Subject: Inspection robot for our switchgear rooms

We run medium-voltage switchgear rooms. Someone walks each aisle every shift to read meters, look for hot joints and hold a partial-discharge probe against the doors. We want a robot that hangs from a ceiling rail and does this every hour, day and night. We expect to build 100 a year.

The rail goes 3 m above the floor, under a concrete ceiling at 4.32 m where we set M10 anchors. Two rail lines run along each aisle, 1,660 mm apart and joined round its end. Each line is 200 mm in front of a row of doors. The robot must read and probe that row from 0.3 to 1.6 m above the floor, and be able to look across at the other row. When it is parked, breaker trucks 1.5 m high must pass under it.

It should travel at 1 m/s and lower its head fully within 20 seconds. Our wall cabinet supplies 24 V and 320 W at one end of the rail, and has a stop button within reach. The robot needs its own emergency stop to ISO 13850. Nothing may drop or roll away when power fails.

People will bump into it: allow for 60 N sideways on the lowered head. The probe must take 10 N against a door, and the rail a proof load of 1,000 N. The rooms are dry but dusty.

Without its rail the robot should weigh no more than 30 kg. Two people must be able to take the lifting gear and head to a bench without opening the rail.

We are a precision machine and sheet-metal shop. Tooling for the whole product must stay under 20,000 euros, and one robot, with cameras but without rail, should cost us less than 14,000 euros to build.

The designer's answer:

**Heights, doors and the 60 N knock**

The rail is at 3 m and trucks need 1.5 m, so everything folded has to fit in 1.5 m below the rail. The doors are 200 mm from the rail line, so the robot has to be slim on that side and the probe needs only a short stroke.

The hardest load is the 60 N knock. With the head fully down it acts about 2.8 m below the rail, which makes roughly 170 N m of roll. That moment, more than the weight, sizes the rail guides, pivots and struts.

**Getting the head down without letting it swing**

A head on bare ropes is cheapest. But 10 kg on 1.6 m of rope, pushed by 3 N, moves 3/98 × 1,600 = 49 mm, and the probe would chase the door. A one-piece mast would have to rise through the rail. I choose a telescopic column of nested rectangular sleeves, lowered by its own weight and hoisted by ropes.

Folded, the robot ends 1,297 mm below the rail and the camera is 1.8 m above the floor. Reaching 0.3 m takes 1.5 m of travel. With a 176 mm overlap left at every joint, six moving sleeves give 1,278 mm, which is too little. Seven give 1,608 mm, and I use 1,600.

The sleeves run from 220 × 142 mm down to 185 × 100 mm. Eight extrusion dies would eat the tooling budget, so each sleeve is 1 mm 5052 sheet: laser cut, rolled, welded, sized over a mandrel and hard anodised. That process leaves size errors, so the guides must absorb them. In each ring two acetal pads sit in the stiff front corners and form a vee, and two sprung pads at the rear hold the sleeve in it. A robot takes 56 pads, 5,600 a year, which justifies three small moulds. The fourteen rings and collars that carry them all differ in shape, so they are printed in PA12.

Two 2.5 mm ropes wind on one 70 mm drum. The drum moves along a ball spline, led by a 3 mm pitch screw, so the ropes always leave at the same place. Hoisting needs 98 N of weight plus the friction of the tightest stage, (80 + 113) × 0.3 = 58 N. On a 35 mm radius that is 5.5 N m. A 100 W servo through a 100:1 worm gearbox gives 12.7 N m after losses. A rocker shares the load between the ropes and works a slack-rope switch.

**Following a tight rail**

The rail is an extruded 36 × 64 mm I section with 300 mm bends. A rigid carriage 206 mm long would stand 18 mm off the line in a bend, so I use two bogies that swivel on 15 mm pins. Load wheels run on the lower flange. Guide rollers bear on the edges of both flanges, in rows 49 mm apart. The knock puts 170/0.049/4, about 0.9 kN, on each roller of a row. One side's rollers stand on a carrier pressed by disc springs, which follows the extrusion's tolerance without play.

A 60 mm polyurethane wheel presses on the rail's underside. The spring gives 205 N at 116 mm from the cradle's pivot, and the wheel is at 64 mm, so it presses with about 360 N once the cradle's weight is taken off. Traction in one direction unloads it by 52/64 of itself, so at a friction of 0.6 it grips to 145 N. The motor is rated at 85 N and peaks at 125 N. 3,000 rpm through 9:1 gives 1.05 m/s. The tyre is 44 mm wide and keeps about 20 mm on the rail in a bend.

Hourly rounds leave little time for charging, so I rule out a battery. Copper bars on the rail's web feed sprung brushes, and carry the data as well.

**Hanging the housing so that it comes off**

Two stainless tubes, 18 × 3 mm, crank forward from the trolley to the front of the housing. The knock bends each with 80 N m: 80,000/460 = 174 MPa, against the 205 MPa yield of 304. The weight leaning out with the head adds 98 N × (6 × 17 + 27) mm = 12.6 N m over both, which makes 188 MPa, and their 60 mm bends take more. At the bottom they hold a yoke. The housing's bracket hooks into it by two dowels and a star knob locks it. Lifting the housing 5 mm frees it, and two blade connectors part with it. One tube carries the power lead, the other the bus.

**Aiming and touching**

Pan and tilt use the same worm case, 50:1 wheel and NEMA 17 stepper. Strain-wave gears would be tighter but cost far more, and would need brakes. This worm's lead angle is 3.8 degrees, so it holds without power. Each axis is rated at 1.5 N m; a 4 kg head balanced within 30 mm of its axis asks for 1.2 N m. Pan covers a full turn, which also shows the facing row.

The probe is an acetal ram in an anodised barrel, driven 80 mm by a lead-screw stepper. Its tip reaches from 148 to 228 mm from the rail line. A spring in the nose keeps contact between 1.6 and 3 N.

**Leads and stopping**

A coiled cable of 80 turns runs inside the column and stacks in a tube on the last sleeve. A slip ring passes the pan axis, and three thin leads wind round the tilt shaft like a clock spring. The stop button opens the drives' supply relay with one contact and both drivers' torque-off inputs with the other; either closes the spring brakes.

**What we make and what we buy**

Bearing seats and load-carrying blocks are milled 6061, pins and shafts are turned, and the chassis and small brackets are folded 5052. The two housing shells are vacuum-formed ABS, which needs only simple tools. Head shell, pods and trolley tray are printed and painted. We buy motors, gearboxes, bearings, spline, slip ring, connectors, cameras, sensors and dampers.

**Putting it together**

The trolley is built complete and run onto the cross rail from its open end before the bends are spliced on. The column is nested from the innermost sleeve outward, with pads snapped in on the way. Then come winch, platform with head, shells and pods. The housing hooks on last. A release screw draws the drive wheel clear, so the robot can be pushed home without power.

**Check against the brief**

- Reading and probing from 0.3 to 1.6 m: met in height. The camera covers 0.20 to 1.80 m, the probe 0.18 to 1.78 m. How well both cameras focus so close to the near doors is to be tested.
- Looking across at the other row: met, by panning half a turn.
- Doors at 200 mm: met. With the probe in, the turning head sweeps 173 mm.
- Ceiling at 4.32 m: met, at 3,000 + 64 + 1,250 + 6 = 4,320 mm. The pull on the M10 anchors is to be worked out.
- Trucks of 1.5 m: met, with 1.70 m clear. A tall person does not pass under it, so 15 mm of foam rubber covers the head's two ends. That softens a touch, but not 25 kg at 1 m/s: before release, the pods' sensors must be proved to stop it short of people.
- Speed: met at 1.05 m/s with the head raised; bends are taken at 0.3 m/s. Lowering takes 1,600/110 = 14.5 s if the column runs freely, which is to be tested.
- 24 V, 320 W: met, with travel and lift not run hard together: 131 W at the tyre, 53 W of steppers and 22 W of electronics leave 114 W for losses.
- Hourly duty and dust: to be tested. The pan and tilt bearings are sealed, but the column's pads run dry and open.
- Power failure: met by brakes and worms, with only 98 × 0.035/100 = 0.03 N m on the hoist's brake, but not shown for the probe: its screw climbs at 9 degrees without a brake, so a ram pointing down may slide out and need a finer thread. There is no hand crank, so a lowered head stays down and blocks the trucks until a portable 24 V battery runs the winch up. It is to come with the robot and plugs into the bars' feed lead at the cabinet, in place of the supply; the hoist takes under 100 W for 15 s.
- Emergency stop: fitted but not met, its conformity to be tested. The button is 2.3 m up, so people on the floor rely on the cabinet's. It needs a yellow plate behind the button, where the shell is blue, and a pull-cord switch in series, its cord ending 1.7 m up and clear of the turning head. The head sweeps 173 mm and the housing's rear is only 96 mm from the rail line, so the cord must hang from an arm: this arm, the cord's swing and the switch's leads are to be worked out.
- 60 N knock: not shown for the struts, whose bends are to be worked out and may need a stronger tube; the pivot pins with their screws tightened, the column's corners and the guide rollers are to be tested.
- 10 N on the probe: its screw drives 25 N, but with the head fully down the column's sprung pads give way above about 3 N, so 10 N is missed there. Pressed 0.4 mm back to their stops, they lean the probe away by 0.4/152 × 10,100 = 27 mm, with the seven joints' levers added up, and the struts bend by about 17 mm more. With its nose pressed in, the probe has 24 mm to spare, so it needs over 20 mm more stroke, drawn in as far as now. At full reach the ram keeps 30 mm in its barrel, and 20 mm more would leave it 10: a longer ram, barrel and screw, and their room in the head, are to be worked out and the reach tested.
- 1,000 N on the rail: met on the straights, with 25 MPa, against a yield of 160 MPa, at mid-span between hangers 1,995 mm apart. Bends and splices are to be tested.
- Mass: met by estimate, about 25 kg of the 30 allowed.
- Bench service: met, with less than the robot's 25 kg between two people, freed by one knob and a 5 mm lift. The trolley itself comes off only over an opened rail end.
- Cost and tooling: not costed, which must be done before release. The shared worm drives, sheet sleeves, printed rings and vacuum-formed shells serve them.

Two weak spots remain. The column goes down by weight alone, and with dry pads and strong springs two stages have only about 8 N to spare, so the first column must be tried for this. And the head looks up by only 10 degrees before its brow meets the column.

Not yet in the model below:

- Needed before release: the stop's cord and yellow plate, the probe's longer stroke, the portable battery.

design.py (build123d, millimetres) builds the pieces and their assembly, and ends with product, the parts list, where each made piece names the folder of its shop programs. Its other words: bodies: what moves as one, the first standing still; joins: how the copies of a body hold; joints: a tree, each at 0 in the pose drawn; couples: gears, screws, belts and cables; followers: pushed along until they touch; springs: their two ends; cables: drawn only; order: each copy with the way it comes from, and how far; show: about six seconds of the product at work; stands: false if it is held, hung or bolted down; mounted: what a wall, door or bench holds; yearly: how many are made in a year; spec: the ratings, loads, sizes and flows of such a product; drives: what moves each axis; tools: tool points with their payload. Part 1 of 6:

FILE: design.py
"""Ceiling-rail switchgear inspection robot: travel, lift, pan, tilt and probe, with one loop end of its rail."""

import math
from functools import cache

from build123d import *


# ---------------------------------------------------------------- datums
RAIL_Z = 1297  # underside of the rail; z = 0 is the raised head's underside, and the lift lowers it from there
RAIL_X = 22  # middle of the rail loop, from the parked robot
DECK_Z = 697  # underside of the winch deck
PLATFORM_Z = 162  # underside of the column, fully raised
TILT_Z = 80
PX, NX, PY, NY, PZ, NZ = (1, 0, 0), (-1, 0, 0), (0, 1, 0), (0, -1, 0), (0, 0, 1), (0, 0, -1)
BOTH = (-1, 1)
SLIP = 0.04  # off a shaft that is pushed home by hand
PRESS, PRESS_PLASTIC = 0.02, 0.08  # interference
GLUE = 0.1  # bond line
FIT = 0.2  # a side, to a rolled and welded sleeve
BELT_SET = 1.5  # each way, in a motor's slots
LEAD_IN = 0.5
EDGE_BREAK = 0.2  # on open cut edges: small pieces are tumbled, long or thin blanks brushed
CLEAR = {2.5: 2.9, 3: 3.4, 4: 4.5, 5: 5.5, 6: 6.6, 8: 9, 20: 21}
PITCH = {2.5: 0.45, 3: 0.5, 4: 0.7, 5: 0.8, 6: 1, 8: 1.25}

# ---------------------------------------------------------------- rail and hangers
RAIL_W, RAIL_H, WEB, TREAD, RAIL_CAP, RAIL_EDGE = 36, 64, 8, 14, 14, 1
GAUGE, BEND_R, TAIL = 1660, 300, 85
LEG_END = 2600  # the legs run on along the aisle
CROSS_L = GAUGE - 2 * (BEND_R + TAIL)
LEG_L = LEG_END - BEND_R - TAIL
SPLICE_D, SPLICE_BORE, SPLICE_L, SPLICE_Z = 8, 8.2, 150, 9
SPLICE_SCREWS = (12, 37, 62)  # from the joint
HANGER_IN, FAR_HANGER = 40, 2035  # from a joint, along the straight
END_STOP_W, END_STOP_Z, END_STOP_T, END_STOP_SCREWS = 80, (-48, 70), 8, ((-12, 7), (12, 7), (0, 58))
FEED, BAR_GAP = 16, 4  # the bars end short of the end stops
BUFFER_Z, BUFFER_THREAD, BUFFER_ENDS = -26, (20, 1.5), (-40, 110)  # a hydraulic damper; its body's ends count from the rail's
BUFFER_STROKE, BUFFER_ROD, BUFFER_CAP = 50, 6, (16, 12)  # 330 N stop the robot from full speed
FOOT_L, LEG_FOOT_L, FOOT_W, FOOT_T, FOOT_TIP, FOOT_H, FOOT_BOLTS = 400, 280, 56, 4, 22, 68, 100
POST_W, POST_D, POST_T, POST_FOOT, POST_BOLT = 70, 40, 2, 8, 54
POST_TOP = 1250  # each is cut to the ceiling above it on site
POST_SLOT, POST_ROWS, POST_PITCH = (6, 12), 20, 30
POST_SHOE, SHOE_SCREWS = (60, 40, 65), 20  # length, depth, height; it stands inside the post and is screwed down to the rail
POST_Y = FOOT_T - FOOT_W / 2
CEILING = (200, 100, 6)
STRIP_Z, STRIP_T, BAR_Z, BAR_W, BAR_T = (34, 49), 1.5, (38, 45), 4, 0.5  # on the web's inner side
TAG_Z = 28

# ---------------------------------------------------------------- bogies (from the rail's underside)
BOGIE_X, BOGIE_L, BOGIE_Z = 103, 32, (-34, 50)
CHEEK_Y, CHEEK_BEVEL = (34, 44), (36, 38)  # the bevel's y on top and its z outside
CHANNEL, LEDGE_Z, SHELF, BOGIE_R = (19, -18), 1.4, (20.5, 41), 3.5  # y, z of the floor; y, z under the upper rollers
WHEEL_D, WHEEL_Y, WHEEL_LIP = 32, 9, 25.4  # the lip snaps over the bearing
AXLE_Z = TREAD + WHEEL_D / 2
GUIDE_D, GUIDE_W, GUIDE_LIFT, GUIDE_STUD = 13, 9, 0.6, (5, 9)
GUIDE_X = 8  # rollers bear on the edges of both flanges; the front ones hold the robot plumb, and are set by their eccentric studs
GUIDE_Y, GUIDE_Z = (RAIL_W + GUIDE_D) / 2, (LEDGE_Z, BOGIE_Z[1])
FLOAT_L, FLOAT_Y, FLOAT_Z = 31, (19.5, 33.2), (LEDGE_Z + 2 * GUIDE_LIFT + GUIDE_W, BOGIE_Z[1])  # the rear ones stand on a sprung carrier
FLOAT_RANGE = (-0.5, CHEEK_Y[0] - FLOAT_Y[1])  # it follows the rail's width (+-0.3) and the steps at its splices (0.2)
FLOAT_BORE, FLOAT_PIN_AT, FLOAT_PIN = 14, (11.5, 45.5), (4, 14)  # it slides on the wheel's spacer, and a pin keeps it upright
DISC_SPRING, DISCS, DISC_STACK = (28, 14.2, 0.8), 4, 6  # DIN 2093 C 28, in series, and their fitted height: 500 N, and 310 to 680 N at the stops
UNDER_Y, UNDER_HUB_D = 12, 8  # rollers under the rail keep a bogie down when the robot brakes
UNDER_GAP = 0.7  # clears a tread that is 0.3 over size and has thickened by 0.35 in a bend
COLLECTOR_T, COLLECTOR_SCREWS = 12, [(sum(CHEEK_Y) / 2, z) for z in (12, 20)]  # y, z
BEAM_W, BEAM_Z, BEAM_SCREWS, BEAM_CLIP_Y = 42, (-87, -67), 10, 48
PIVOT_Z = (-98, -39)  # over both bearings
PIVOT_D, PIVOT_HEAD, PIVOT_SLEEVE_D, SPIGOT_H = 15, (19, 3), 28, 9
CLIP_W, CLIP_T, CLIP_REACH, CLIP_RING = 9, 1.5, 10, (5, 7.6)  # P-clips

# ---------------------------------------------------------------- trolley
CHASSIS_X, CHASSIS_Y, CHASSIS_T, CHASSIS_R, CHASSIS_Z = 125, 70, 4, 5, -144
ARCH = ((41, -38), (85, -52), (CHASSIS_X, -70))
INNER_Y, FLOOR_Z = CHASSIS_Y - CHASSIS_T, CHASSIS_Z + CHASSIS_T
TAB_X, TAB_W, TAB_TOP = CHASSIS_X + CHASSIS_R + CHASSIS_T, 60, -114
TRAY_X, TRAY_Y, TRAY_Z, TRAY_R, TRAY_EDGE, TRAY_T = 140, 81, (-152, -105), 18, 3, 2.5
TRAY_SCREWS = [(y, -122) for y in (-20, 20)]
TRIM_X, TRIM_TIP, TRIM_T = 82, (61, 33), 0.8
LAMP_PANEL, LAMP_Z = (154, 36, 1.2), -127
LAMP_L, LAMP_H, LAMP_PORT = 90, 8, (25, -118)  # its body, behind the trim
TYRE_D, TYRE_W, HUB_D, DRIVE_SHAFT_D = 60, 44, 48, 12
DRIVE_AT, CRADLE_AT, TRAVEL_MOTOR_AT = (0, -TYRE_D / 2), (-64, -52), (-38, -98)  # x, z
FRONT_CHEEK_Y, MOTOR_CHEEK_Y, CRADLE_T = -26, 40, 8  # inner faces
TRAVEL_MOTOR, TRAVEL_BOLTS, TRAVEL_PILOT = (56, 100), 18, 26
TRAVEL_TEETH, TRAVEL_PULLEY_Y, BELT_PITCH, PULLEY_W = (16, 48), 50.5, 3, 12  # HTD 3M
PULLEYS = {"Wheel pulley": (TRAVEL_TEETH[1], 10, 4, False), "Travel pulley": (TRAVEL_TEETH[0], 8, 3, True)}  # teeth, bore, set screw, flanges
GUARD, GUARD_EAR, GUARD_SCREWS = (16.8, 1.5, 4.5), 3, [(-38, -44), (25, -50)]  # height, wall, room over the teeth
SPRING_X, SPRING_BAR_W, SPRING_BAR_Z, SPRING_BAR_SCREWS = 52, 26, (-72, -56), 5.5
DRIVE_SPRING = dict(wire=2.8, outer=20, active_coils=12, free_length=80, fitted_length=60)  # 205 N, which is 360 N on the tyre
SPRING_POST, RELEASE_HOLE, RELEASE_GAP = (22, 13.5, 48), 9, 2  # foot, stem, its length; the release screw stands clear while the tyre is on the rail
SPRING_TOP = SPRING_BAR_Z[0] + 3
SPRING_FOOT = SPRING_TOP - DRIVE_SPRING["fitted_length"]
HUB_SCREW_Y, HUB_RECESS, FLAT_L = 28, (38, -12), 8
READER_W, READER_T, READER_PATH = 86, 3, ((-INNER_Y, -86), (-INNER_Y, -27), (-46, -7), (-46, 22))
READER_BRACKET_SCREWS = [(x, z) for z in (-53, -79) for x in (-21, 21)]
READER_FORK = 13  # to each side of the grommet
READER_AT, MARK_AT, SENSOR_SCREWS = (12, 9), (-26, 11), 7  # x, z
GROMMET_D, GROMMET_Z = 9, -68
GROMMETS = [(0, -1, GROMMET_Z), *[(LAMP_PORT[0], s, LAMP_PORT[1]) for s in BOTH]]  # x, side, z
DRIVER, DRIVER_HOLES = (46, 90, 22), [(x, y) for x in (-17, 17) for y in (-38, 38)]
TRAVEL_DRIVER_AT = (-97, 15)
BOARD_T, BOARD_R, BOARD_LIFT, TALL_LIFT = 1.6, 3, 6, 16
POWER_BOARD, POWER_BOARD_AT = (56, 112), (94, 0)
MOTION_BOARD, MOTION_BOARD_AT = (132, 42), (0, -36)
HEAD_BOARD, HEAD_BOARD_AT = (56, 84), (58, 0)
SENSOR_BOARD, SENSOR_BOARD_AT, NETWORK_AT, NETWORK_SIZE = (56, 72), (-90, 6), (0, 18), (28, 26, 6)  # x, z; the switch on it
POWER_PLUGS = {"left collector": (-10, 49), "right collector": (10, 49), "travel power": (-14, -22), "lift power": (14, -22), "housing": (0, -32),
               "travel driver": (-16, -39), "reader": (-1, -40), "mark sensor": (14, -40), "front lamp": (-9, -49), "rear lamp": (9, -49)}
MOTION_PLUGS = {"trolley": (-42, -15), "lift power": (38, -13), "lift driver power": (51, -13), "top limit": (-60, 0), "left pod": (-51, 15),
                "computer": (-32, 15), "column": (-8, 15), "lift driver": (13, 15), "stop": (28, 15), "home": (40, 15), "right pod": (51, 15)}
HEAD_PLUGS = {"column": (0, 37), "slip ring": (0, -37), "pan motor": (-19, -28), "pan encoder": (-5, -28), "cameras": (12, -28), "slack rope": (23.5, -28)}
SENSOR_PLUGS = {"trunk": (0, -31), "zoom camera": (-13, -21), "detector": (8, -21), "thermal camera": (-13, -12), "probe motor": (9, -12),
                "ram": (-15, -3), "right pad": (-1, -3), "left pad": (10, -3)}

# ---------------------------------------------------------------- struts and their bracket (from the deck's underside)
STRUT_D, STRUT_WALL, STRUT_X, STRUT_Y, STRUT_ANGLE, STRUT_R = 18, 3, 30, -108, 25, 60
STRUT_TOP, STRUT_KNEE, STRUT_END = RAIL_Z + CHASSIS_Z - DECK_Z, 310, -30
STRUT_SHIN = STRUT_KNEE + STRUT_Y / math.tan(math.radians(STRUT_ANGLE))
STRUT_BORE, STRUT_PIN = 18.1, 10  # set screws lock in the wall, 10 from each end
STRUT_BLOCK, STRUT_BLOCK_R = (88, 30, 22), 10
BLOCK_FLANGE, BLOCK_CHANNEL = (128, 120, 8), 18  # the flange lies on the chassis' floor, from wall to wall; the leads' way into the struts
STRUT_BLOCK_SCREWS = [(x, y) for x in (-54, 0, 54) for y in (-55, 55)]
FLANGE_Z = FLOOR_Z + BLOCK_FLANGE[2]
BRACKET_OUTLINE = ((52, 23), (52, -28), (33, -61))
YOKE_OUTLINE = ((44, 2), (44, -28), (29, -52))
BRACKET_Y, YOKE_Y, YOKE_FORK, YOKE_BEVEL = (-106, -68), (-122, -94), (16, -15, 6), 5
YOKE_RECESS, YOKE_RECESS_DEPTH = ((21, -114), (24, -97)), 3  # x, y: in its underside
KNOB_Z, KNOB_D = -27, 36
DOWELS, DOWEL_L, HOOK = [(x, -101) for x in (-7, 7)], 20, 5  # the bracket's tongue lies in the fork, and its dowels hook into the yoke
BRACKET_FLANGE, BRACKET_SCREWS = (44, -36), [(x, y) for x in (-32, 32) for y in (-59, -44)]  # x, y: it lies on the deck
COUPLER_AT, COUPLER, COUPLER_R = (18, -38.5), (28, 13, 7), (4.5, 2.5)  # x, z; the leads part with the yoke; lower and upper corners, which key it
BLADES, BLADE_PITCH, BLADE, BLADE_Z = 12, 2, (0.6, 4), (-4.5, 0.5)  # thickness, reach; upright, so that each stays in its own slot as the bracket drops
CABLE_WAY, CABLE_PORT = (11, 26, -76), 10  # diameter, x and y of the leads' way up the bracket; the bore behind each connector

# ---------------------------------------------------------------- column
BANDS, STAGES, STROKE = 5, 7, 1600  # the last two stages end level with the fifth, inside it
SLEEVE_X, SLEEVE_Y, SLEEVE_R, SLEEVE_T = 110, 67.5, 22, 1  # to the side and the front of the fixed sleeve
STEP, BAND = 2.5, 50  # from sleeve to sleeve
REAR_STEP = 3.5  # with room for the pads' springs
SLEEVE_REAR = SLEEVE_Y + STAGES * (REAR_STEP - STEP)
MOUTH_Z = -282  # lower edge of the fixed sleeve
RUN, LIP_T, LIP_IN, RING_H, RING_FLANGE, OVERRUN = 0.3, 3, 4, 22, 2, 8
OVERLAP = 176  # of two sleeves when fully out
CORNER_PAD = (12, 15)  # a ring's two lie in the front corners and make a vee, which centres the sleeve whatever its size
GLIDE, GLIDE_IN, GLIDE_TRAVEL = (17.4, 17.4), 9, 0.4  # its two sprung pads lie at the rear, that far from the corners
PAD_SPRING = (15.1, 7.9, 0.25, 1.2)  # outside, bore, thickness, height; 20 N on each hold the sleeve in the vee against 40 N from any side
MEDIUM_SPRING_T, LIGHT_SPRING_T = 0.23, 0.2  # the inner stages have less weight to draw them down, and a shorter lever: their springs press with 16 and 10 N
FIRM_STAGES, MEDIUM_STAGES = 3, 5  # the last stage that takes each
SLEEVE_COAT = 0.04  # room on the corner pads for the hard anodising that they slide on
GLIDE_RAMP, GLIDE_DROPS = 2.4, (0.6, 0.9)  # the next sleeve's edge runs up them; on the corner pads, on the sprung ones
GLIDE_EAR, GLIDE_LIPS, GLIDE_BEAM = (0.6, 3, 0.9), (1.1, 1.4), (1.5, 0.8)  # reach, length, top; they snap under lips at these heights, on a beam beside a slit
GATE_IN, GATE_POCKET = 1, (2.6, 0.4)  # a pad's gate, from its side; width and depth of the pockets in its window that clear the vestige, either way up
BARB_W, BARB_L, BARB_BITE, BARB_Z, BARB_X, BARB_Y = 14, 6, 0.6, 12, 42, 18  # the rings snap into windows at the sides and the rear
DECK_T, PLATFORM_T = 12, 8
SLEEVE_SCREWS_X, STANDOFF_Y, STANDOFF_L = 70, 22, 7
PLATFORM_SCREWS_X, PLATFORM_SCREWS_Y, SCREW_NOTCH = 22, 18, 9

# ---------------------------------------------------------------- winch
ROPE_D, ROPE_X, ROPE_R, LEAD = 2.5, 15, 35, 3
DRUM_AT, DRUM_X, DRUM_L, DRUM_D = (ROPE_R, 40), -48, 66, 69.4  # y, z; left end with the head raised
NIPPLE_D, NIPPLE_L, NIPPLE_R = 5.8, 8, 26
DRUM_GROOVE, WRAPS = (1.1, 1.1, 70), 9.5  # depth, root, angle; turns with the head raised, of which 2.2 never leave the drum
ROPE_SLOT = (3, 2.7)  # width and bevel, from the nipples' bore outward
KEEPER_X, KEEPER_R, KEEPER_T = (-47, 20), 37, 1.6  # nearer to the drum than a rope is thick
KEEPER_FOOT, KEEPER_SCREWS = ((-30, 6), -14, 4), [(-26, -9), (0, -9)]  # x, y, thickness
SPLINE_D, SPLINE_NUT, SPLINE_KEY, SPLINE_X = 20, (35, 63), (4, 19.5), (-49, 79)
WIND_D, WIND_FLANGE, WIND_L, WIND_BOLTS, WIND_NUT_X = 36, (54, 4), 36, 22.5, 45
WIND_BORE, WIND_RELIEF = 24, (31.5, 5)
PEDESTAL_R, PEDESTAL_T, PEDESTAL_SCREWS, NUT_R, NUT_SCREWS = 21, 10, 14, 24, 19
GEARBOX_X, GEARBOX_R, GEARBOX_CENTRES, GEARBOX_SCREWS = (-86, -50), 24, 25, [(x, y) for x in (-77, -58) for y in (40, 54)]
OUTPUT_D, OUTPUT_BORE, OUTPUT_KEY, LIFT_SERVO = 25, 15, (5, 9.8), (38, 76, 34)  # hollow shaft with a DIN 6885 keyway; side, stator, brake
ROPE_GUIDE_D, ROPE_GUIDE_BORE, STUD_D = 10, 6, 5.5  # a rope's stud passes its guide
DRUM_WINDOW, SERVO_WINDOW = ((-49, 42), (9, 60)), ((-88, -46), (-11, 31))
DECK_PORT, GLAND_AT, GLAND = (78, -24, 18), (72, -2), (12, 1.5)
COIL_AT, COIL_TOP, COIL_R, COIL_D, COIL_PITCH, COIL_TURNS = (64, 7), -40, 16, 5, 5.05, 80  # the coiled cable, closed with the head raised
COIL_TUBE, COIL_TUBE_Z = (45, 1.5), (-436, -46)  # the last sleeve carries it: the turns pay out of it, and stack in it again as the head rises
COIL_MOUNT, COIL_SADDLE, COIL_FLOOR = (51, 15), 30, 2.5  # funnel and cup: outside, depth of the tube's socket; width of their bond to the sleeve
COIL_FOOT = COIL_TOP - COIL_TURNS * COIL_PITCH
LIMIT_AT, LIMIT_D, LIMIT_GAP, LIMIT_TAB = (-76, -30), 8, 2, 31  # the top limit trips 2 past home, 6 before the collars meet the deck
HOME_AT, HOME_GAP = (-76, -42), OVERRUN + 1  # the home switch looks down on the same tab of the last collar, which is up only when the head is
STUD_THREAD, STUD_SEAT, STUD_TOP, STUD_FLATS = (-8, 12), 16, 34, (4.5, 12, 16)  # a spanner holds the flats while the nuts are set
ROCKER_Z, ROCKER_T, ROCKER_PIN = 66, 12, (6, 32)  # over the bridge; the ropes leave their studs level with its pin, so that both pull alike
ROCKER_ARM, ROCKER_STEM = (21, -36, -28), (6, 9)  # reach and heights; half its width at the arm and at the top
ROCKER_CREST, ROCKER_SLOPE, ROCKER_GAP = 6, 7, 0.5  # round about the pin for 7 degrees each way, which take up 3.6 between the ropes' lengths
ROCKER_SWING, ROCKER_DROP = 10, 2  # until its shoulder meets the stirrup; it drops off its switch when the ropes go slack, or when one breaks
STIRRUP, STIRRUP_PLAY, STIRRUP_RELIEF, STIRRUP_SCREWS = (16, 35, 12), 0.3, 6.8, 11.3  # thickness, width, crossbar
STIRRUP_ROOF, SLACK_D, SLACK_CAP = ROCKER_CREST + ROCKER_GAP, 8, 10
RACK_X, RACK_Y, RACK_H, RACK_T, RACK_SCREWS = (-30, 50), (-42, -17), 234, 2, [(-16, -25), (36, -25)]
RACK_ROOM = 8  # to each side of the rack, where the last collar passes it without a lip
COMPUTER, COMPUTER_Z, LIFT_DRIVER_Z = (72, 90, 24), -92, -186  # their sockets face away from each other
UNIT_SOCKETS = (9, 17)  # over a unit's base
SOCKET_Y = RACK_Y[0] + RACK_T + sum(UNIT_SOCKETS) / 2

# ---------------------------------------------------------------- housing: height, half width, half depth, corner radius
BARREL_ROWS = ((-275, 145, 95, 46), (-199, 140, 96, 46), (-123, 134, 95.5, 45), (-47, 127, 92.5, 44), (29, 119.5, 86, 42))
DOME_ROWS = (BARREL_ROWS[-1], (48, 108, 79, 40), (66, 91, 70, 36), (81, 70, 58, 31), (92, 47, 43, 25))
SHELL_T, SHELL_TOP, SHELL_DRAFT, SHELL_CROWN, SEAM, WINDOW_GAP = 2.45, 82, 3, 4, 0.25, 0.8  # wall and seam
CROWN_OUTLINE, CROWN_T, CROWN_POSTS = ((78, 110), (78, 70), (42, 42), (30, 33)), 1.6, [(x, -9.5) for x in (-36, 36)]
MOUTH_PLATE_Z, MOUTH_T, SHELL_SEAT = -269, 5, (60, 20)
MOUTH_RIM = (10, 4, 3.5)  # width, height, blend
POD_Y, POD_R, POD_GAP = 42, 14, 0.5
POD_HEAD, POD_BELT, POD_FLANK = (148, -20, 37), (155, -42, -18), ((152, -30), (164, -194))  # x, z
POD_WINDOW_Z, POD_WINDOW_X, POD_WINDOW_T = (-12, 18), 128, 2  # outer face
POD_SCREWS = ((123.5, DECK_T / 2), (139, -172))  # seat x, z
POD_SPIGOT = (9, 6.5)  # passes through the shells and locates them
POD_PORT = (8, 22, 7)  # y, z, diameter
STOP_Z, STOP_Y = -123, 96

# ---------------------------------------------------------------- worm drive, the same for pan and tilt
MODULE, WHEEL_TEETH, WORM_D, FACE, BACKLASH = 0.8, 50, 12, 8, 0.03
WORM_LEAD = math.pi * MODULE
HELIX = math.degrees(math.atan(MODULE / WORM_D))
CENTRES = (MODULE * WHEEL_TEETH + WORM_D) / 2
CASE_X, CASE_Y, CASE_Z = 25, (-29, 26), (-21, 47)
CASE_POCKET, CASE_PORT, CASE_LEAD, CASE_ACCESS = (19, 21.5, 37.5), 22, (10, -15, 6), 6.5  # the motor's screws go in through the access bores
CASE_SCREWS = [(y, z) for z in (26, -16) for y in (-14, 14)]
SHAFT_D, HUB_BORE, SHAFT_FLAT, RIM = 20, 20.04, 0.5, 1.5  # RIM: flange of the F6804 bearings
WHEEL_HUB, WHEEL_SCREW, MAGNET_T, SPACER_D = (29, 12), 8, 4, 23.5
WORM_HUB, WORM_THREAD, WORM_SCREW, WORM_SOCKET = (6, 14), (19, 35), 10, 24  # from the motor's face
WORM_TIP, WORM_CORE, WORM_CHAMFER = WORM_D + 2 * MODULE, 9.6, 2  # the chamfers take off the thread's thin ends
WORM_BLANK = ((0, WORM_THREAD[0]), (WORM_CORE, WORM_THREAD[0]), (WORM_TIP, WORM_THREAD[0] + WORM_CHAMFER), (WORM_TIP, WORM_THREAD[1] - WORM_CHAMFER), (WORM_CORE, WORM_THREAD[1]), (0, WORM_THREAD[1]))
WORM_GROOVE = (2.25 * MODULE, WORM_LEAD / 2 + BACKLASH - 2.5 * MODULE * math.tan(math.radians(20)), 40)  # depth, root, angle
NEMA17, NEMA17_BOLTS, NEMA17_PILOT = (42, 28), 15.5, 22  # NEMA 17 face
READ_HEAD_SCREWS = [(8.5, z) for z in (-4.5, 4.5)]
RETAINER_T, RETAINER_BORE, RETAINER_BOLTS = 2, 13, 14
SHIELD_R, SHIELD_T, SHIELD_FOOT = 8, 1.2, -16
PAN_Z = PLATFORM_T + CASE_X
SPINDLE_BORE, SPINDLE_FLANGE, SPINDLE_BOLTS = 11.5, (45, 5), (7, 16)
SPINDLE_Z = TILT_Z + CASE_Z[1]
SPINDLE_SEAT = PLATFORM_Z + PAN_Z - CASE_X - RIM - SPINDLE_Z
BRIDGE_H, BRIDGE_POCKET, BRIDGE_X, BRIDGE_Y, BRIDGE_CLIP = 17, (36, 9), 26, (-21, 32), (13, 12.5)
BRIDGE_TOP = PAN_Z + CASE_X + BRIDGE_H
SLIP_RING_D, SLIP_RING_L, SLIP_RING_SEAT = 12.5, 28, 12.7  # a capsule with flying leads; its case is bonded in the spindle, on a shoulder
ROTOR_D, ROTOR_FLATS, ROTOR_SLOT = 8, 6, (6.8, 10)  # its rotor floats in a slot of the bridge, which only keeps it from turning
TILT_SHAFT_X, TILT_BORE, TILT_PORT, TILT_PORT_FLOOR = 38, 14, (-17.4, -8.4), 4.5  # a notch opens the bore to the trunk
TRUNK_D, TRUNK_PITCH, TRUNK_BEND = 2.2, 2.3, 7  # the trunk is three thin leads side by side
TRUNK_X = [sum(TILT_PORT) / 2 + k * TRUNK_PITCH for k in (1, 0, -1)]
TRUNK_LUG, LINER_CHEEK = (-18, 14, 20), 0.9  # y, z, z of the lug that holds them on the shield
SPIRAL_R, SPIRAL_ANGLES = (19, 11.2), (180, 450, 666)  # they lie round the shaft like a clock spring, which tilting down winds up; from +y: start, end of the wide turn, shaft

# ---------------------------------------------------------------- head (from the tilt axis)
HEAD_X, HEAD_TAPER, HEAD_FACE, HEAD_SEAM, HEAD_Z, HEAD_T = 131, 4, -75, 12, (-75, 70), 2.5
HEAD_CORNER, HEAD_CHIN, HEAD_BROW = 28, 15, 5
REAR_ROWS = ((HEAD_SEAM, 0, *HEAD_Z), (26, 1, -73, 68), (39, 4, -66, 61), (49, 8, -55, 51), (56, 14, -40, 38))  # y, drawn in by, z, z
NOTCH, NOTCH_R = ((25, -24), (38, -75)), 17
SLOT_X, SLOT_Y = 29.5, (-59, -40)  # the neck's slot: its ends under the face and on top
NECK_X, NECK_R, NECK_BACK, NECK_D, NECK_TOP, NECK_T = 28.5, 62, 58, 50, 80, 2
CAMERA_AT, THERMAL_AT, PROBE_AT = (-64, 12), (-64, -44), (66, 0)  # x, z
CAMERA_RING, THERMAL_RING, PROBE_RING, BEZEL_H = (63, 53), (45, 35), (73, 64), 4
HOOD_D, WINDOW_Y = 43, -65
CAMERA_WINDOW, THERMAL_WINDOW = (38, 34), (21, 19)  # glass, clear opening
PAD_X, PAD_Y, PAD_H = (51, 103), (-36, 9), 5
END_PAD, END_PAD_AT = (52, 116, 15), (-18, 1)  # foam on the flat of each end: width, height, thickness; y, z of its middle
CARRIER_X, CARRIER_Y, CARRIER_Z, CARRIER_SCREWS = (30, 38), (-18, 18), (-18, 46), (18, 38)
PLATE_T, PLATE_Y = 3, CARRIER_Y[1]
HEAD_SCREWS = ((116, 52), (52, 56), (112, -52))  # x, z
CAMERA_BOLTS, THERMAL_BOLTS, NEMA11_BOLTS = ((-14, -14), (-14, 14), (14, 14)), ((-10, -10), (10, 10)), 11.5  # NEMA 11 face
PLATE_WINDOW, DETECTOR_AT, DETECTOR, DETECTOR_BOLTS = ((-60, -42), (-16, 18)), (108, 5), (22, 60, 40), ((0, -22), (0, 22))
BARREL_D, BARREL_Y, BARREL_FLANGE, KEY_Y = 60, (-108, -58), 67, -88  # flange and key
RAM_D, RAM_Y, RAM_BORE, RAM_WALL = 48, (-154, -18), 34, -128  # bore
PROBE_RANGE, PROBE_SCREW_L, NOSE_TRAVEL = (-20, 60), 110, 4
NOSE_D, NOSE_Y, NOSE_KEY_Y = 53, (-168, -130), -138  # key
NOSE_LAND, NOSE_CROWN = 10, 1.5  # the face falls away from its middle, so that a door never meets its rim
NOSE_FLOOR, NOSE_RECESS = RAM_Y[0] - NOSE_TRAVEL, (45, 2.5)  # the recess holds the leads
MICROPHONE_AT, PILOT_AT, NUT_PORT = (0, 15.5), (12, 10), (0, -14.5)
RAM_PORTS = ((0, -8, 3.2), (6.5, 13, 4.5))  # x, y, diameter
NOSE_SPRING = dict(wire=1.2, outer=22, active_coils=7, free_length=27, fitted_length=22)  # 2 to 3 N, less than lifts the column's sprung pads
LOOP_AT, LOOP_R = (-1.5, -24.5), 10  # y, z; the ram's leads roll in a loop under it, which moves half as far as the ram
TROUGH, TROUGH_Y, TROUGH_Z = (7, 1.5), -36, (-36.3, -29)  # the loop lies in it: width inside, wall; its end wall; floor, rim
TROUGH_FOOT, TROUGH_SCREWS, LOOP_WINDOW = (12, -45), (8.5, -41.5), (12, -32, -17)  # the loop enters the plate when the ram is right in
NUT_PLATE_T, NUT_BOLTS, LEAD_NUT, LEAD_NUT_BOLTS = 3, 20.5, (19, 3, 8, 12), 6.5  # flange, its thickness, body, length

# ---------------------------------------------------------------- standard parts
BEARINGS = {"625": (5, 16, 5), "F625": (5, 16, 5), "6900": (10, 22, 6), "6000": (10, 26, 8), "6902": (15, 28, 7), "6002": (15, 32, 9), "F6804": (20, 32, 7)}
FLANGES = {"F625": (18, 1), "F6804": (35, RIM)}
SEATS = {"F625": 15.99, "6900": 21.995, "6902": 27.98, "6002": 31.98, "F6804": 31.98}  # N7; K7 for the small 6900, whose inner ring is tight too
JOURNALS = {"F625": 5.005, "6900": 10.005, "6002": 15.01, "F6804": 19.98}  # k5; the thin F6804 slide on, g6
CAP, BUTTON, FLAT, GRUB, HEX = "ISO4762", "ISO7380", "ISO10642", "ISO4026", "ISO4017"
SCREWS = {  # all go in with medium threadlocker, but for those in plastics
    "Splice screw": (GRUB, 5, 5), "Foot screw": (CAP, 5, 12), "Shoe screw": (CAP, 6, 80), "Post bolt": (HEX, 8, 25), "End stop screw": (CAP, 5, 20), "Feed screw": (CAP, 4, 16),
    "Guide screw": (GRUB, 4, 5), "Pivot screw": (FLAT, 8, 25), "Axle screw": (BUTTON, 5, 16), "Cheek screw": (BUTTON, 5, 40),
    "Collector screw": (CAP, 3, 20), "Beam screw": (BUTTON, 4, 12), "Cradle screw": (BUTTON, 5, 12), "Bar screw": (CAP, 4, 16),
    "Travel motor screw": (BUTTON, 4, 16), "Hub screw": (GRUB, 4, 6), "Pulley screw": (GRUB, 4, 5), "Pinion screw": (GRUB, 3, 3),
    "Guard screw": (CAP, 3, 8), "Spring post screw": (BUTTON, 5, 20), "Release screw": (CAP, 5, 40), "Clip screw": (BUTTON, 3, 8), "Retainer screw": (BUTTON, 3, 8),
    "Lead nut screw": (CAP, 2.5, 6), "Reader bracket screw": (BUTTON, 3, 8), "Sensor screw": (BUTTON, 3, 8), "Travel driver screw": (BUTTON, 3, 8),
    "Board screw": (CAP, 3, 6), "Tray screw": (BUTTON, 4, 10), "Strut block screw": (BUTTON, 5, 12), "Strut screw": (GRUB, 5, 8),
    "Bracket screw": (FLAT, 6, 20), "Sleeve screw": (BUTTON, 4, 10), "Pedestal screw": (FLAT, 5, 20), "Winding nut screw": (FLAT, 4, 20),
    "Drum screw": (FLAT, 3, 10), "Lift motor screw": (FLAT, 5, 20), "Keeper screw": (CAP, 3, 10), "Rack screw": (BUTTON, 4, 10),
    "Unit screw": (BUTTON, 3, 6), "Pod screw": (CAP, 4, 12), "Crown screw": (CAP, 3, 10), "Platform screw": (BUTTON, 4, 10),
    "Pan case screw": (FLAT, 4, 16), "Bridge screw": (CAP, 4, 25), "Stirrup screw": (FLAT, 5, 20), "Stepper screw": (CAP, 3, 8),
    "Worm screw": (GRUB, 3, 3), "Wheel screw": (GRUB, 4, 5), "Read head screw": (FLAT, 3, 12), "Spindle screw": (CAP, 4, 12),
    "Neck screw": (FLAT, 4, 10), "Carrier screw": (GRUB, 4, 8), "Plate screw": (CAP, 3, 10), "Camera screw": (CAP, 3, 8), "Detector screw": (CAP, 3, 8),
    "Probe motor screw": (CAP, 2.5, 6), "Trough screw": (CAP, 3, 6), "Head screw": (CAP, 3, 12), "Ram key": (GRUB, 4, 8), "Nose key": (GRUB, 3, 10), "Ram screw": (CAP, 2.5, 10),
}
HEADS = {CAP: {2.5: (4.5, 2.5), 3: (5.5, 3), 4: (7, 4), 5: (8.5, 5), 6: (10, 6)}, BUTTON: {3: (5.7, 1.65), 4: (7.6, 2.2), 5: (9.5, 2.75)}, HEX: {8: (13, 5.3)}}
BUFFER_NUT = "ISO4035 M20x1.5"
NUTS = {"ISO4032 M5": (5, 8, 4.7), "ISO7040 M5": (5, 8, 6.2), BUFFER_NUT: (20, 30, 10)}
WASHER = (15, 5.3, 1.2)  # ISO 7093 M5


# ---------------------------------------------------------------- features
def span(half):
    return -half, half


def about(middle, size):
    return middle - size / 2, middle + size / 2


def middle(ends):
    return sum(ends) / 2


def square(half, centre=(0, 0)):
    """Four holes on a square."""
    return [(centre[0] + u * half, centre[1] + v * half) for u in BOTH for v in BOTH]


def board_holes(size, centre=(0, 0)):
    return [(centre[0] + u * (size[0] / 2 - 4), centre[1] + v * (size[1] / 2 - 4)) for u in BOTH for v in BOTH]


def mirrored(half):
    """A symmetric outline from its right half."""
    return [*half, *[(-x, y) for x, y in reversed(half)]]


def at_x(x):
    return Plane.YZ.offset(x)


def at_y(y):
    """Sketch plane with x and z as its axes; it looks toward -y."""
    return Plane.XZ.offset(-y)


def at_z(z):
    return Plane.XY.offset(z)


def facing(point, way):
    """The place whose z axis points that way."""
    return Plane(point, x_dir=PY if way[0] else PX, z_dir=way).location


def block(x, y, z, mode=Mode.ADD):
    add(Solid.make_box(abs(x[1] - x[0]), abs(y[1] - y[0]), abs(z[1] - z[0]), Plane((min(x), min(y), min(z)))), mode=mode)


def bosses(points, way, d, length, mode=Mode.ADD):
    add([Solid.make_cylinder(d / 2, length, Plane(facing(p, way))) for p in points], mode=mode)


def holes(points, way, d, depth):
    bosses(points, way, d, depth, Mode.SUBTRACT)


def sunk_holes(points, way, size, depth):
    """Clearance holes countersunk for ISO 10642."""
    holes(points, way, CLEAR[size], depth)
    rim, throat = 1.12 * size, CLEAR[size] / 2
    add([Solid.make_cone(rim, throat, rim - throat, Plane(facing(p, way))) for p in points], mode=Mode.SUBTRACT)


def lead_in(points, way, d):
    add([Solid.make_cone(d / 2 + LEAD_IN, d / 2, LEAD_IN, Plane(facing(p, way))) for p in points], mode=Mode.SUBTRACT)


def prism(plane, outline, length, radius=0, mode=Mode.ADD):
    with BuildSketch(plane) as sketch:
        Polygon(*outline, align=None)
        if radius:
            fillet(sketch.vertices(), radius)
    extrude(sketch.sketch, length, dir=plane.z_dir, mode=mode)


def slab(plane, u, v, radius, length, mode=Mode.ADD):
    """A rectangle with round corners, extruded."""
    prism(plane, [(u[0], v[0]), (u[1], v[0]), (u[1], v[1]), (u[0], v[1])], length, radius, mode)


def turned(profile, plane=Plane.XY, mode=Mode.ADD):
    """Revolves (diameter, z) corners about the plane's z axis; a third number chamfers that corner."""
    with BuildSketch() as sketch:
        Polygon(*[(p[0] / 2, p[1]) for p in profile], align=None)
        for d, z, size in [p for p in profile if len(p) == 3]:
            chamfer(sketch.vertices().sort_by_distance((d / 2, z, 0))[0], size)
    half = Plane(plane.origin, x_dir=plane.x_dir, z_dir=-plane.y_dir) * sketch.sketch.face()
    add(Solid.revolve(half, 360, Axis(plane.origin, plane.z_dir)), mode=mode)


def helical_groove(d, depth, root, angle, lead, start, turns):
    """Cuts a right-hand groove about z whose middle passes through +x at start."""
    over = 0.15
    mouth = root + 2 * (depth + over) * math.tan(math.radians(angle / 2))
    corners = [(d / 2 - depth, -root / 2), (d / 2 + over, -mouth / 2), (d / 2 + over, mouth / 2), (d / 2 - depth, root / 2)]
    section = Face(Wire.make_polygon([(r, 0, z) for r, z in corners]))
    turn = Solid.sweep(section, Wire([Edge.make_helix(lead, lead, d / 2)]), is_frenet=True)
    add([turn.moved(Pos(0, 0, start + k * lead)) for k in range(turns)], mode=Mode.SUBTRACT, clean=False)


# ================================================================ rail and hangers
RAIL_OUTLINE = mirrored([(RAIL_W / 2, 0), (RAIL_W / 2, TREAD), (WEB / 2, TREAD), (WEB / 2, RAIL_H - RAIL_CAP), (RAIL_W / 2, RAIL_H - RAIL_CAP), (RAIL_W / 2, RAIL_H)])


def rail_section(plane):
    with BuildSketch(plane) as section:
        Polygon(*RAIL_OUTLINE, align=None)
        fillet(section.vertices(), RAIL_EDGE)
        with Locations((0, SPLICE_Z)):
            Circle(SPLICE_BORE / 2, mode=Mode.SUBTRACT)
    return section.sketch


def rail_holes(under, over, hangers=()):
    """M5 from below for the splice screws; from above, M5 for the hangers' feet and M6 for their shoes."""
    holes([(x, y, 0) for x, y in under], PZ, 5, SPLICE_Z)
    holes([(x, y, RAIL_H) for x, y in over], NZ, 5, 13)
    for x in hangers:
        holes([(x + s * SHOE_SCREWS, 0, RAIL_H) for s in BOTH], NZ, 6, 15)


def make_cross_rail():
    with BuildPart() as rail:
        extrude(rail_section(Plane.YZ), CROSS_L / 2, both=True)
        rail_holes([(s * (CROSS_L / 2 - d), 0) for s in BOTH for d in SPLICE_SCREWS], [(s * (CROSS_L / 2 - HANGER_IN - FOOT_BOLTS), 0) for s in BOTH], span(CROSS_L / 2 - HANGER_IN))
    return rail.part


def make_leg_rail():
    with BuildPart() as rail:
        extrude(rail_section(Plane.YZ), LEG_L)
        rail_holes([(x, 0) for x in SPLICE_SCREWS], [(x, 0) for x in (HANGER_IN + FOOT_BOLTS, FAR_HANGER - FOOT_BOLTS, FAR_HANGER + FOOT_BOLTS)], (HANGER_IN, FAR_HANGER))
        holes([(LEG_L, y, z) for y, z in END_STOP_SCREWS], NX, 5, 15)
    return rail.part


def make_rail_bend():
    def on_tails(distances):
        return [p for d in distances for p in ((d - TAIL, -BEND_R), (BEND_R, TAIL - d))]

    with BuildPart() as bend:
        extrude(rail_section(Plane((0, -BEND_R, 0), x_dir=PY, z_dir=PX)), -TAIL)
        revolve(rail_section(Plane((0, -BEND_R, 0), x_dir=PY, z_dir=PX)), Axis.Z, 90)
        extrude(rail_section(Plane((BEND_R, 0, 0), x_dir=NX, z_dir=PY)), TAIL)
        rail_holes(on_tails(SPLICE_SCREWS), on_tails([FOOT_BOLTS - HANGER_IN]))
    return bend.part


def make_splice_rod():
    with BuildPart() as rod:
        turned([(0, -SPLICE_L / 2), (SPLICE_D, -SPLICE_L / 2, 1), (SPLICE_D, SPLICE_L / 2, 1), (0, SPLICE_L / 2)])
    return rod.part


def hanger_foot(length):
    with BuildPart() as foot:
        slab(at_x(-length / 2), span(FOOT_W / 2), (0, 2 * FOOT_H), 2 * FOOT_T, length)
        slab(at_x(-length / 2), span(FOOT_W / 2 - FOOT_T), (FOOT_T, 2 * FOOT_H), FOOT_T, length, Mode.SUBTRACT)
        prism(at_y(FOOT_W), mirrored([(length / 2, 0), (length / 2, FOOT_TIP), (POST_W / 2, FOOT_H)]), 2 * FOOT_W, mode=Mode.INTERSECT)
        block(span(length), (0, FOOT_W), (FOOT_TIP, FOOT_H), Mode.SUBTRACT)  # the far flange is a low lip
        holes([(s * FOOT_BOLTS, 0, 0) for s in BOTH], PZ, CLEAR[5], FOOT_T)
        holes([(s * SHOE_SCREWS, 0, 0) for s in BOTH], PZ, CLEAR[6], FOOT_T)
        holes([(0, -FOOT_W, POST_BOLT)], PY, CLEAR[8], 2 * FOOT_W)
        holes([(s * POST_ROWS, -FOOT_W, POST_BOLT) for s in BOTH], PY, CLEAR[5], 2 * FOOT_W)
    return foot.part


def make_long_foot():
    return hanger_foot(FOOT_L)


def make_short_foot():
    return hanger_foot(LEG_FOOT_L)


def make_hanger_post():
    with BuildPart() as post:
        slab(at_z(POST_FOOT), span(POST_W / 2), (0, 2 * POST_D), 2 * POST_T, POST_TOP - POST_FOOT)
        slab(at_z(POST_FOOT), span(POST_W / 2 - POST_T), (POST_T, 2 * POST_D), POST_T, POST_TOP, Mode.SUBTRACT)
        block(span(POST_W), (0, POST_D), (0, POST_TOP), Mode.INTERSECT)
        holes([(0, 0, POST_BOLT)], PY, CLEAR[8], POST_T)
        with BuildSketch(Plane.XZ):
            with Locations([(s * POST_ROWS, z) for s in BOTH for z in range(POST_BOLT, POST_TOP - POST_PITCH, POST_PITCH)]):
                SlotOverall(POST_SLOT[1], POST_SLOT[0], rotation=90)
        extrude(amount=-POST_T, mode=Mode.SUBTRACT)
    return post.part


def make_post_shoe():
    """The bolt clamps the post's web between it and the foot, over its whole width; the robot's roll goes through it straight to the rail."""
    (length, depth, height), face = POST_SHOE, POST_Y + POST_T
    with BuildPart() as shoe:
        slab(at_x(-length / 2), (face, face + depth), (FOOT_T, FOOT_T + height), POST_T, length)
        holes([(s * SHOE_SCREWS, 0, FOOT_T) for s in BOTH], PZ, CLEAR[6], height)
        holes([(0, face, POST_BOLT)], PY, 8, 24)
    return shoe.part


def make_ceiling_plate():
    length, width, t = CEILING
    with BuildPart() as plate:
        slab(Plane.XY, span(length / 2), span(width / 2), 8, t)
        holes([(u * (length / 2 - 22), v * (width / 2 - 22), 0) for u in BOTH for v in BOTH], PZ, 11, t)  # M10 anchors
    return plate.part


def along_rail(inside, t, z, end=LEG_END):
    """A band on the inner side of the loop, that far from the rail's middle."""
    for d, mode in ((inside, Mode.ADD), (inside + t, Mode.SUBTRACT)):
        slab(at_z(z[0]), span(GAUGE / 2 - d), (d, 2 * LEG_END), BEND_R - d, z[1] - z[0], mode)
    block(span(GAUGE), (0, end), z, Mode.INTERSECT)


def make_conductor_strip():
    with BuildPart() as strip:
        along_rail(WEB / 2, STRIP_T, STRIP_Z)
    return strip.part


def make_conductor_bar():
    with BuildPart() as bar:
        along_rail(WEB / 2 + STRIP_T, BAR_T, span(BAR_W / 2), LEG_END - BAR_GAP)
    return bar.part


BAR_FACE = WEB / 2 + STRIP_T + BAR_T
FEED_Y = BAR_FACE + FEED / 2


def make_end_stop():
    with BuildPart() as plate:
        slab(Plane.YZ, span(END_STOP_W / 2), END_STOP_Z, 6, END_STOP_T)
        for size, points in ((5, END_STOP_SCREWS), (BUFFER_THREAD[0], [(0, BUFFER_Z)]), (4, [(s * FEED_Y, middle(STRIP_Z)) for s in BOTH])):
            holes([(0, y, z) for y, z in points], PX, CLEAR[size], END_STOP_T)
    return plate.part

def make_feed_terminal():
    with BuildPart() as feed:
        slab(Plane.XY, span(FEED / 2), about(0, STRIP_Z[1] - STRIP_Z[0]), 0.5, FEED)
        holes([(0, 0, 0)], PZ, 4, 10)
    return feed.part


def make_buffer():
    d, (front, back), bore = BUFFER_THREAD[0], BUFFER_ENDS, 2 * BUFFER_ROD
    floor = front + BUFFER_STROKE + 20
    with BuildPart() as buffer:
        turned([(BUFFER_ROD + 0.1, front), (d, front, 1), (d, back, 1), (0, back), (0, floor), (bore, floor), (bore, front + 10), (BUFFER_ROD + 0.1, front + 10)])
    return buffer.part


def make_buffer_rod():
    (cap, t), piston, front = BUFFER_CAP, 2 * BUFFER_ROD - 0.1, BUFFER_ENDS[0]
    neck = front - BUFFER_STROKE
    with BuildPart() as rod:
        turned([(0, neck - t), (cap, neck - t, 1), (cap, neck), (BUFFER_ROD, neck), (BUFFER_ROD, front + 10), (piston, front + 10), (piston, front + 18), (0, front + 18)])
    return rod.part


def make_tag():
    with BuildPart() as tag:
        Cylinder(10, 1.5, align=(Align.CENTER, Align.CENTER, Align.MIN))
    return tag.part


# ================================================================ bogies
FLOAT_SEAT = CHEEK_Y[0] - DISC_STACK
UNDER_Z = -UNDER_GAP - BEARINGS["625"][1] / 2
PIVOT_GAP = (PIVOT_Z[0] + BEARINGS["6002"][2], PIVOT_Z[1] - BEARINGS["6902"][2])


def stud_seats(y, half, seats):
    """Two guide rollers' studs at each (z, way in), and their set screws from the ends."""
    d, length = GUIDE_STUD
    for z, way in seats:
        holes([(s * GUIDE_X, y, z) for s in BOTH], way, d, length + 0.5)
        for s in BOTH:
            holes([(s * half, y, z + way[2] * length / 2)], (-s, 0, 0), 4, half - GUIDE_X)


def make_bogie_frame():
    """One U round the rail: wheels on its tread, guide rollers at both flanges, and two rollers under it."""
    (low, top), (inner, outer), (half, floor), (reach, shelf) = BOGIE_Z, CHEEK_Y, CHANNEL, SHELF
    with BuildPart() as frame:
        with BuildSketch(Plane.YZ) as section:
            Polygon((outer, low), (outer, top), (inner, top), *mirrored([(inner, LEDGE_Z), (half, LEDGE_Z), (half, floor)]),
                    (-inner, shelf), (-reach, shelf), (-reach, top), (-CHEEK_BEVEL[0], top), (-outer, CHEEK_BEVEL[1]), (-outer, low), align=None)
            fillet([v for v in section.vertices() if (round(abs(v.X)) == inner and round(v.Y) < top) or round(v.Y) == floor], BOGIE_R)
        extrude(amount=BOGIE_L / 2, both=True)
        stud_seats(-GUIDE_Y, BOGIE_L / 2, [(z, NZ) for z in GUIDE_Z])
        holes([(s * GUIDE_X, -GUIDE_Y, low) for s in BOTH], PZ, GUIDE_STUD[0], LEDGE_Z - low)
        holes([(0, -outer, AXLE_Z)], PY, BEARINGS["6000"][0], 2 * outer)
        holes([(0, -outer, UNDER_Z)], PY, CLEAR[5], 2 * outer)
        holes([(FLOAT_PIN_AT[0], outer, FLOAT_PIN_AT[1])], NY, FLOAT_PIN[0] - PRESS, outer - inner)
        sunk_holes([(0, 0, floor)], NZ, 8, floor - low)
        holes([(0, 0, low)], PZ, PIVOT_D, SPIGOT_H + 0.5)
        lead_in([(0, 0, low)], PZ, PIVOT_D)
        for s in BOTH:
            holes([(s * BOGIE_L / 2, y, z) for y, z in COLLECTOR_SCREWS], (-s, 0, 0), 3, 10.5)
    return frame.part


def make_roller_carrier():
    """Disc springs press its four rollers on the rail, and so the rail on the fixed four. Under a knock it stands on the bogie's cheek."""
    front, back = FLOAT_Y
    with BuildPart() as carrier:
        block(span(FLOAT_L / 2), FLOAT_Y, FLOAT_Z)
        holes([(0, back, AXLE_Z)], NY, DISC_SPRING[0] + 0.5, back - FLOAT_SEAT)
        holes([(0, front, AXLE_Z)], PY, FLOAT_BORE, back - front)
        lead_in([(0, front, AXLE_Z)], PY, FLOAT_BORE)
        holes([(FLOAT_PIN_AT[0], back, FLOAT_PIN_AT[1])], NY, FLOAT_PIN[0] + 0.2, 4.5)
        stud_seats(GUIDE_Y, FLOAT_L / 2, zip(FLOAT_Z, (PZ, NZ)))
    return carrier.part


def make_disc_springs():
    (d, bore, t), each_, land = DISC_SPRING, DISC_STACK / DISCS, 0.6
    with BuildPart() as stack:
        for k in range(DISCS):
            rim, eye = sorted((k * each_, (k + 1) * each_), reverse=k % 2)
            way = (-1) ** k
            turned([(d - land, rim), (d, rim), (d, rim + way * t), (bore + land, eye), (bore, eye), (bore, eye - way * t)])
    return stack.part


def make_guide_stud():
    """A key in its head turns the eccentric; a set screw locks it."""
    (d, length), top = GUIDE_STUD, GUIDE_LIFT + GUIDE_W
    with BuildPart() as stud:
        turned([(0, -length), (d - SLIP / 2, -length, 0.3), (d - SLIP / 2, 0), (10, 0), (10, GUIDE_LIFT - 0.1), (7, GUIDE_LIFT - 0.1), (7, top - 1), (10, top - 1), (10, top), (0, top)])
        with BuildSketch(at_z(top)):
            RegularPolygon(1.5, 6, major_radius=False)
        extrude(amount=-3, mode=Mode.SUBTRACT)
    return stud.part


def make_guide_roller():
    top = GUIDE_LIFT + GUIDE_W
    with BuildPart() as roller:
        turned([(7.1, GUIDE_LIFT), (GUIDE_D, GUIDE_LIFT, 0.3), (GUIDE_D, top, 0.3), (10.2, top), (10.2, top - 1.1), (7.1, top - 1.1)])
    return roller.part


def make_roller_hub():
    """The screws of both under-rollers meet in it."""
    with BuildPart() as hub:
        turned([(5, -UNDER_Y), (UNDER_HUB_D, -UNDER_Y, 0.3), (UNDER_HUB_D, UNDER_Y, 0.3), (5, UNDER_Y)])
    return hub.part


def make_roller_spacer():
    return plain_ring(UNDER_HUB_D, 5.1, CHANNEL[0] - UNDER_Y - BEARINGS["625"][2])


def make_load_wheel():
    seat, width = BEARINGS["6000"][1] - PRESS_PLASTIC, BEARINGS["6000"][2]
    with BuildPart() as wheel:
        turned([(22, -1.5), (WHEEL_D, -1.5, LEAD_IN), (WHEEL_D, width + 1.5, LEAD_IN), (seat + 0.3, width + 1.5), (WHEEL_LIP, width + 0.6),
                (WHEEL_LIP, width), (seat, width), (seat, 0), (22, 0)])
    return wheel.part


def make_wheel_axle():
    d, end = 10 - SLIP / 2, CHEEK_Y[1] - WHEEL_Y - 0.3
    with BuildPart() as axle:
        turned([(0, -1.5), (14, -1.5, 0.3), (14, 0), (d, 0), (d, end, LEAD_IN), (0, end)])
        holes([(0, 0, end)], NZ, 5, 17)
    return axle.part


def spacer(bore, d, length):
    with BuildPart() as ring:
        turned([(bore, 0, 0.3), (d, 0, 0.3), (d, length, 0.3), (bore, length, 0.3)])
    return ring.part


def make_wheel_spacer():
    """Its collar stops the roller carrier when the bogie is off the rail."""
    start, d = WHEEL_Y + BEARINGS["6000"][2], FLOAT_BORE - 0.1
    stop, length = FLOAT_Y[0] + FLOAT_RANGE[0] - start, CHEEK_Y[0] - start
    with BuildPart() as ring:
        turned([(10.2, 0), (d, 0), (d, 0.5), (d + 4, 0.5), (d + 4, stop), (d, stop), (d, length, 0.3), (10.2, length, 0.3)])
    return ring.part


def make_pivot_pin():
    """The robot hangs on its head; a screw from above draws bearings, spacer and sleeve up against the bogie."""
    d, (head, t), low, top = PIVOT_D - SLIP / 2, PIVOT_HEAD, PIVOT_Z[0], BOGIE_Z[0] + SPIGOT_H
    with BuildPart() as pin:
        turned([(0, low - t), (head, low - t, LEAD_IN), (head, low), (d, low), (d, top, LEAD_IN), (0, top)])
        holes([(0, 0, top)], NZ, 8, 22)
    return pin.part


def make_pivot_spacer():
    return spacer(PIVOT_D + 0.2, PIVOT_HEAD[0], PIVOT_GAP[1] - PIVOT_GAP[0])


def make_pivot_sleeve():
    bore, foot, length = PIVOT_D + 0.2, PIVOT_HEAD[0], BOGIE_Z[0] - PIVOT_Z[1]
    with BuildPart() as sleeve_:
        turned([(bore, 0, 0.3), (foot, 0, 0.3), (foot, 1), (PIVOT_SLEEVE_D, 1, 0.3), (PIVOT_SLEEVE_D, length, 0.3), (bore, length, 0.3)])
    return sleeve_.part


def make_collector():
    """Its leg is screwed to an end of the rear cheek; its arm reaches in to the web."""
    ends, arm = span(COLLECTOR_T / 2), (STRIP_Z[0] + 1, STRIP_Z[1] - 1)
    with BuildPart() as collector:
        block(ends, CHEEK_Y, (COLLECTOR_SCREWS[0][1] - 4, arm[0]))
        block(ends, (BAR_FACE + 5, CHEEK_Y[1]), arm)
        for z in BAR_Z:
            bosses([(0, BAR_FACE + 4, z - 1.5)], PZ, 8, 3)
        holes([(ends[0], y, z) for y, z in COLLECTOR_SCREWS], PX, CLEAR[3], COLLECTOR_T)
    return collector.part


def make_pivot_beam():
    """A cross, whose upright sets the pivot's bearings far apart."""
    (low, top), (under, over), hub = PIVOT_Z, BEAM_Z, BEAM_W / 2
    with BuildPart() as beam:
        with BuildSketch(Plane.YZ) as section:
            Polygon(*mirrored([(hub, low), (hub, under), (INNER_Y, under), (INNER_Y, over), (hub, over), (hub, top)]), align=None)
            fillet([v for v in section.vertices() if round(abs(v.X)) == hub and low < round(v.Y) < top], 7.5)
        extrude(amount=BEAM_W / 2, both=True)
        holes([(0, 0, low)], PZ, 25, top - low)
        for name, z, way in (("6002", low, PZ), ("6902", top, NZ)):
            holes([(0, 0, z)], way, SEATS[name], BEARINGS[name][2])
            lead_in([(0, 0, z)], way, SEATS[name])
        for s in BOTH:
            holes([(u * BEAM_SCREWS, s * INNER_Y, middle(BEAM_Z)) for u in BOTH], (0, -s, 0), 4, 12)
            holes([(s * BEAM_W / 2, BEAM_CLIP_Y, middle(BEAM_Z))], (-s, 0, 0), 3, 9)
    return beam.part


def make_p_clip():
    bore, d = CLIP_RING
    with BuildPart() as clip:
        block(span(CLIP_W / 2), (-CLIP_W / 2, CLIP_REACH), (0, CLIP_T))
        bosses([(-CLIP_W / 2, CLIP_REACH, d / 2)], PX, d - 0.1, CLIP_W)
        holes([(-CLIP_W / 2, CLIP_REACH, d / 2)], PX, bore, CLIP_W)
        holes([(0, 0, 0)], PZ, CLEAR[3], CLIP_T)
    return clip.part


# ================================================================ trolley
BEAM_HOLES = [(s * BOGIE_X + u * BEAM_SCREWS, middle(BEAM_Z)) for s in BOTH for u in BOTH]
BAR_HOLES = [(SPRING_X + u * SPRING_BAR_SCREWS, middle(SPRING_BAR_Z)) for u in BOTH]
TRAVEL_DRIVER_HOLES = [(TRAVEL_DRIVER_AT[0] + x, TRAVEL_DRIVER_AT[1] + y) for x, y in DRIVER_HOLES]
SENSOR_HOLES = [(x + u * SENSOR_SCREWS, z) for x, z in (READER_AT, MARK_AT) for u in BOTH]


def strut_block_outline(z, height, grow=0, mode=Mode.ADD):
    slab(at_z(z), span(STRUT_BLOCK[0] / 2 + grow), span(STRUT_BLOCK[1] / 2 + grow), STRUT_BLOCK_R + grow, height, mode)


def make_chassis():
    outer = CHASSIS_R + CHASSIS_T
    with BuildPart() as chassis:
        slab(at_x(-CHASSIS_X), span(CHASSIS_Y), (CHASSIS_Z, 0), outer, 2 * CHASSIS_X)
        slab(at_x(-CHASSIS_X), span(INNER_Y), (FLOOR_Z, 20), CHASSIS_R, 2 * CHASSIS_X, Mode.SUBTRACT)
        with BuildSketch(Plane.XZ):
            with BuildLine():
                ThreePointArc(*ARCH)
                Polyline(ARCH[2], (CHASSIS_X, CHASSIS_Z), (0, CHASSIS_Z), (0, ARCH[0][1]), ARCH[0])
            make_face()
            mirror(about=Plane.YZ)
        extrude(amount=CHASSIS_Y, both=True, mode=Mode.INTERSECT)
        with BuildPart():  # end tabs for the tray
            slab(at_y(TAB_W / 2), span(TAB_X), (CHASSIS_Z, 0), outer, TAB_W)
            slab(at_y(TAB_W / 2), span(TAB_X - CHASSIS_T), (FLOOR_Z, 20), CHASSIS_R, TAB_W, Mode.SUBTRACT)
            block(span(TAB_X), span(TAB_W), (CHASSIS_Z, TAB_TOP), Mode.INTERSECT)
        holes([(-TAB_X, y, z) for y, z in TRAY_SCREWS], PX, 4, 2 * TAB_X)
        holes([(x, -CHASSIS_Y, z) for x, z in BEAM_HOLES], PY, CLEAR[4], 2 * CHASSIS_Y)
        holes([(CRADLE_AT[0], -CHASSIS_Y, CRADLE_AT[1])], PY, CLEAR[5], 2 * CHASSIS_Y)
        holes([(x, -CHASSIS_Y, z) for x, z in READER_BRACKET_SCREWS], PY, CLEAR[3], CHASSIS_T)
        for x, s, z in GROMMETS:
            holes([(x, s * INNER_Y, z)], (0, s, 0), GROMMET_D, CHASSIS_T)
        strut_block_outline(CHASSIS_Z, CHASSIS_T, 0.5, Mode.SUBTRACT)
        for d, points in ((CLEAR[5], [*STRUT_BLOCK_SCREWS, (SPRING_X, 0)]), (3, board_holes(POWER_BOARD, POWER_BOARD_AT)), (CLEAR[3], TRAVEL_DRIVER_HOLES)):
            holes([(x, y, CHASSIS_Z) for x, y in points], PZ, d, CHASSIS_T)
    return chassis.part
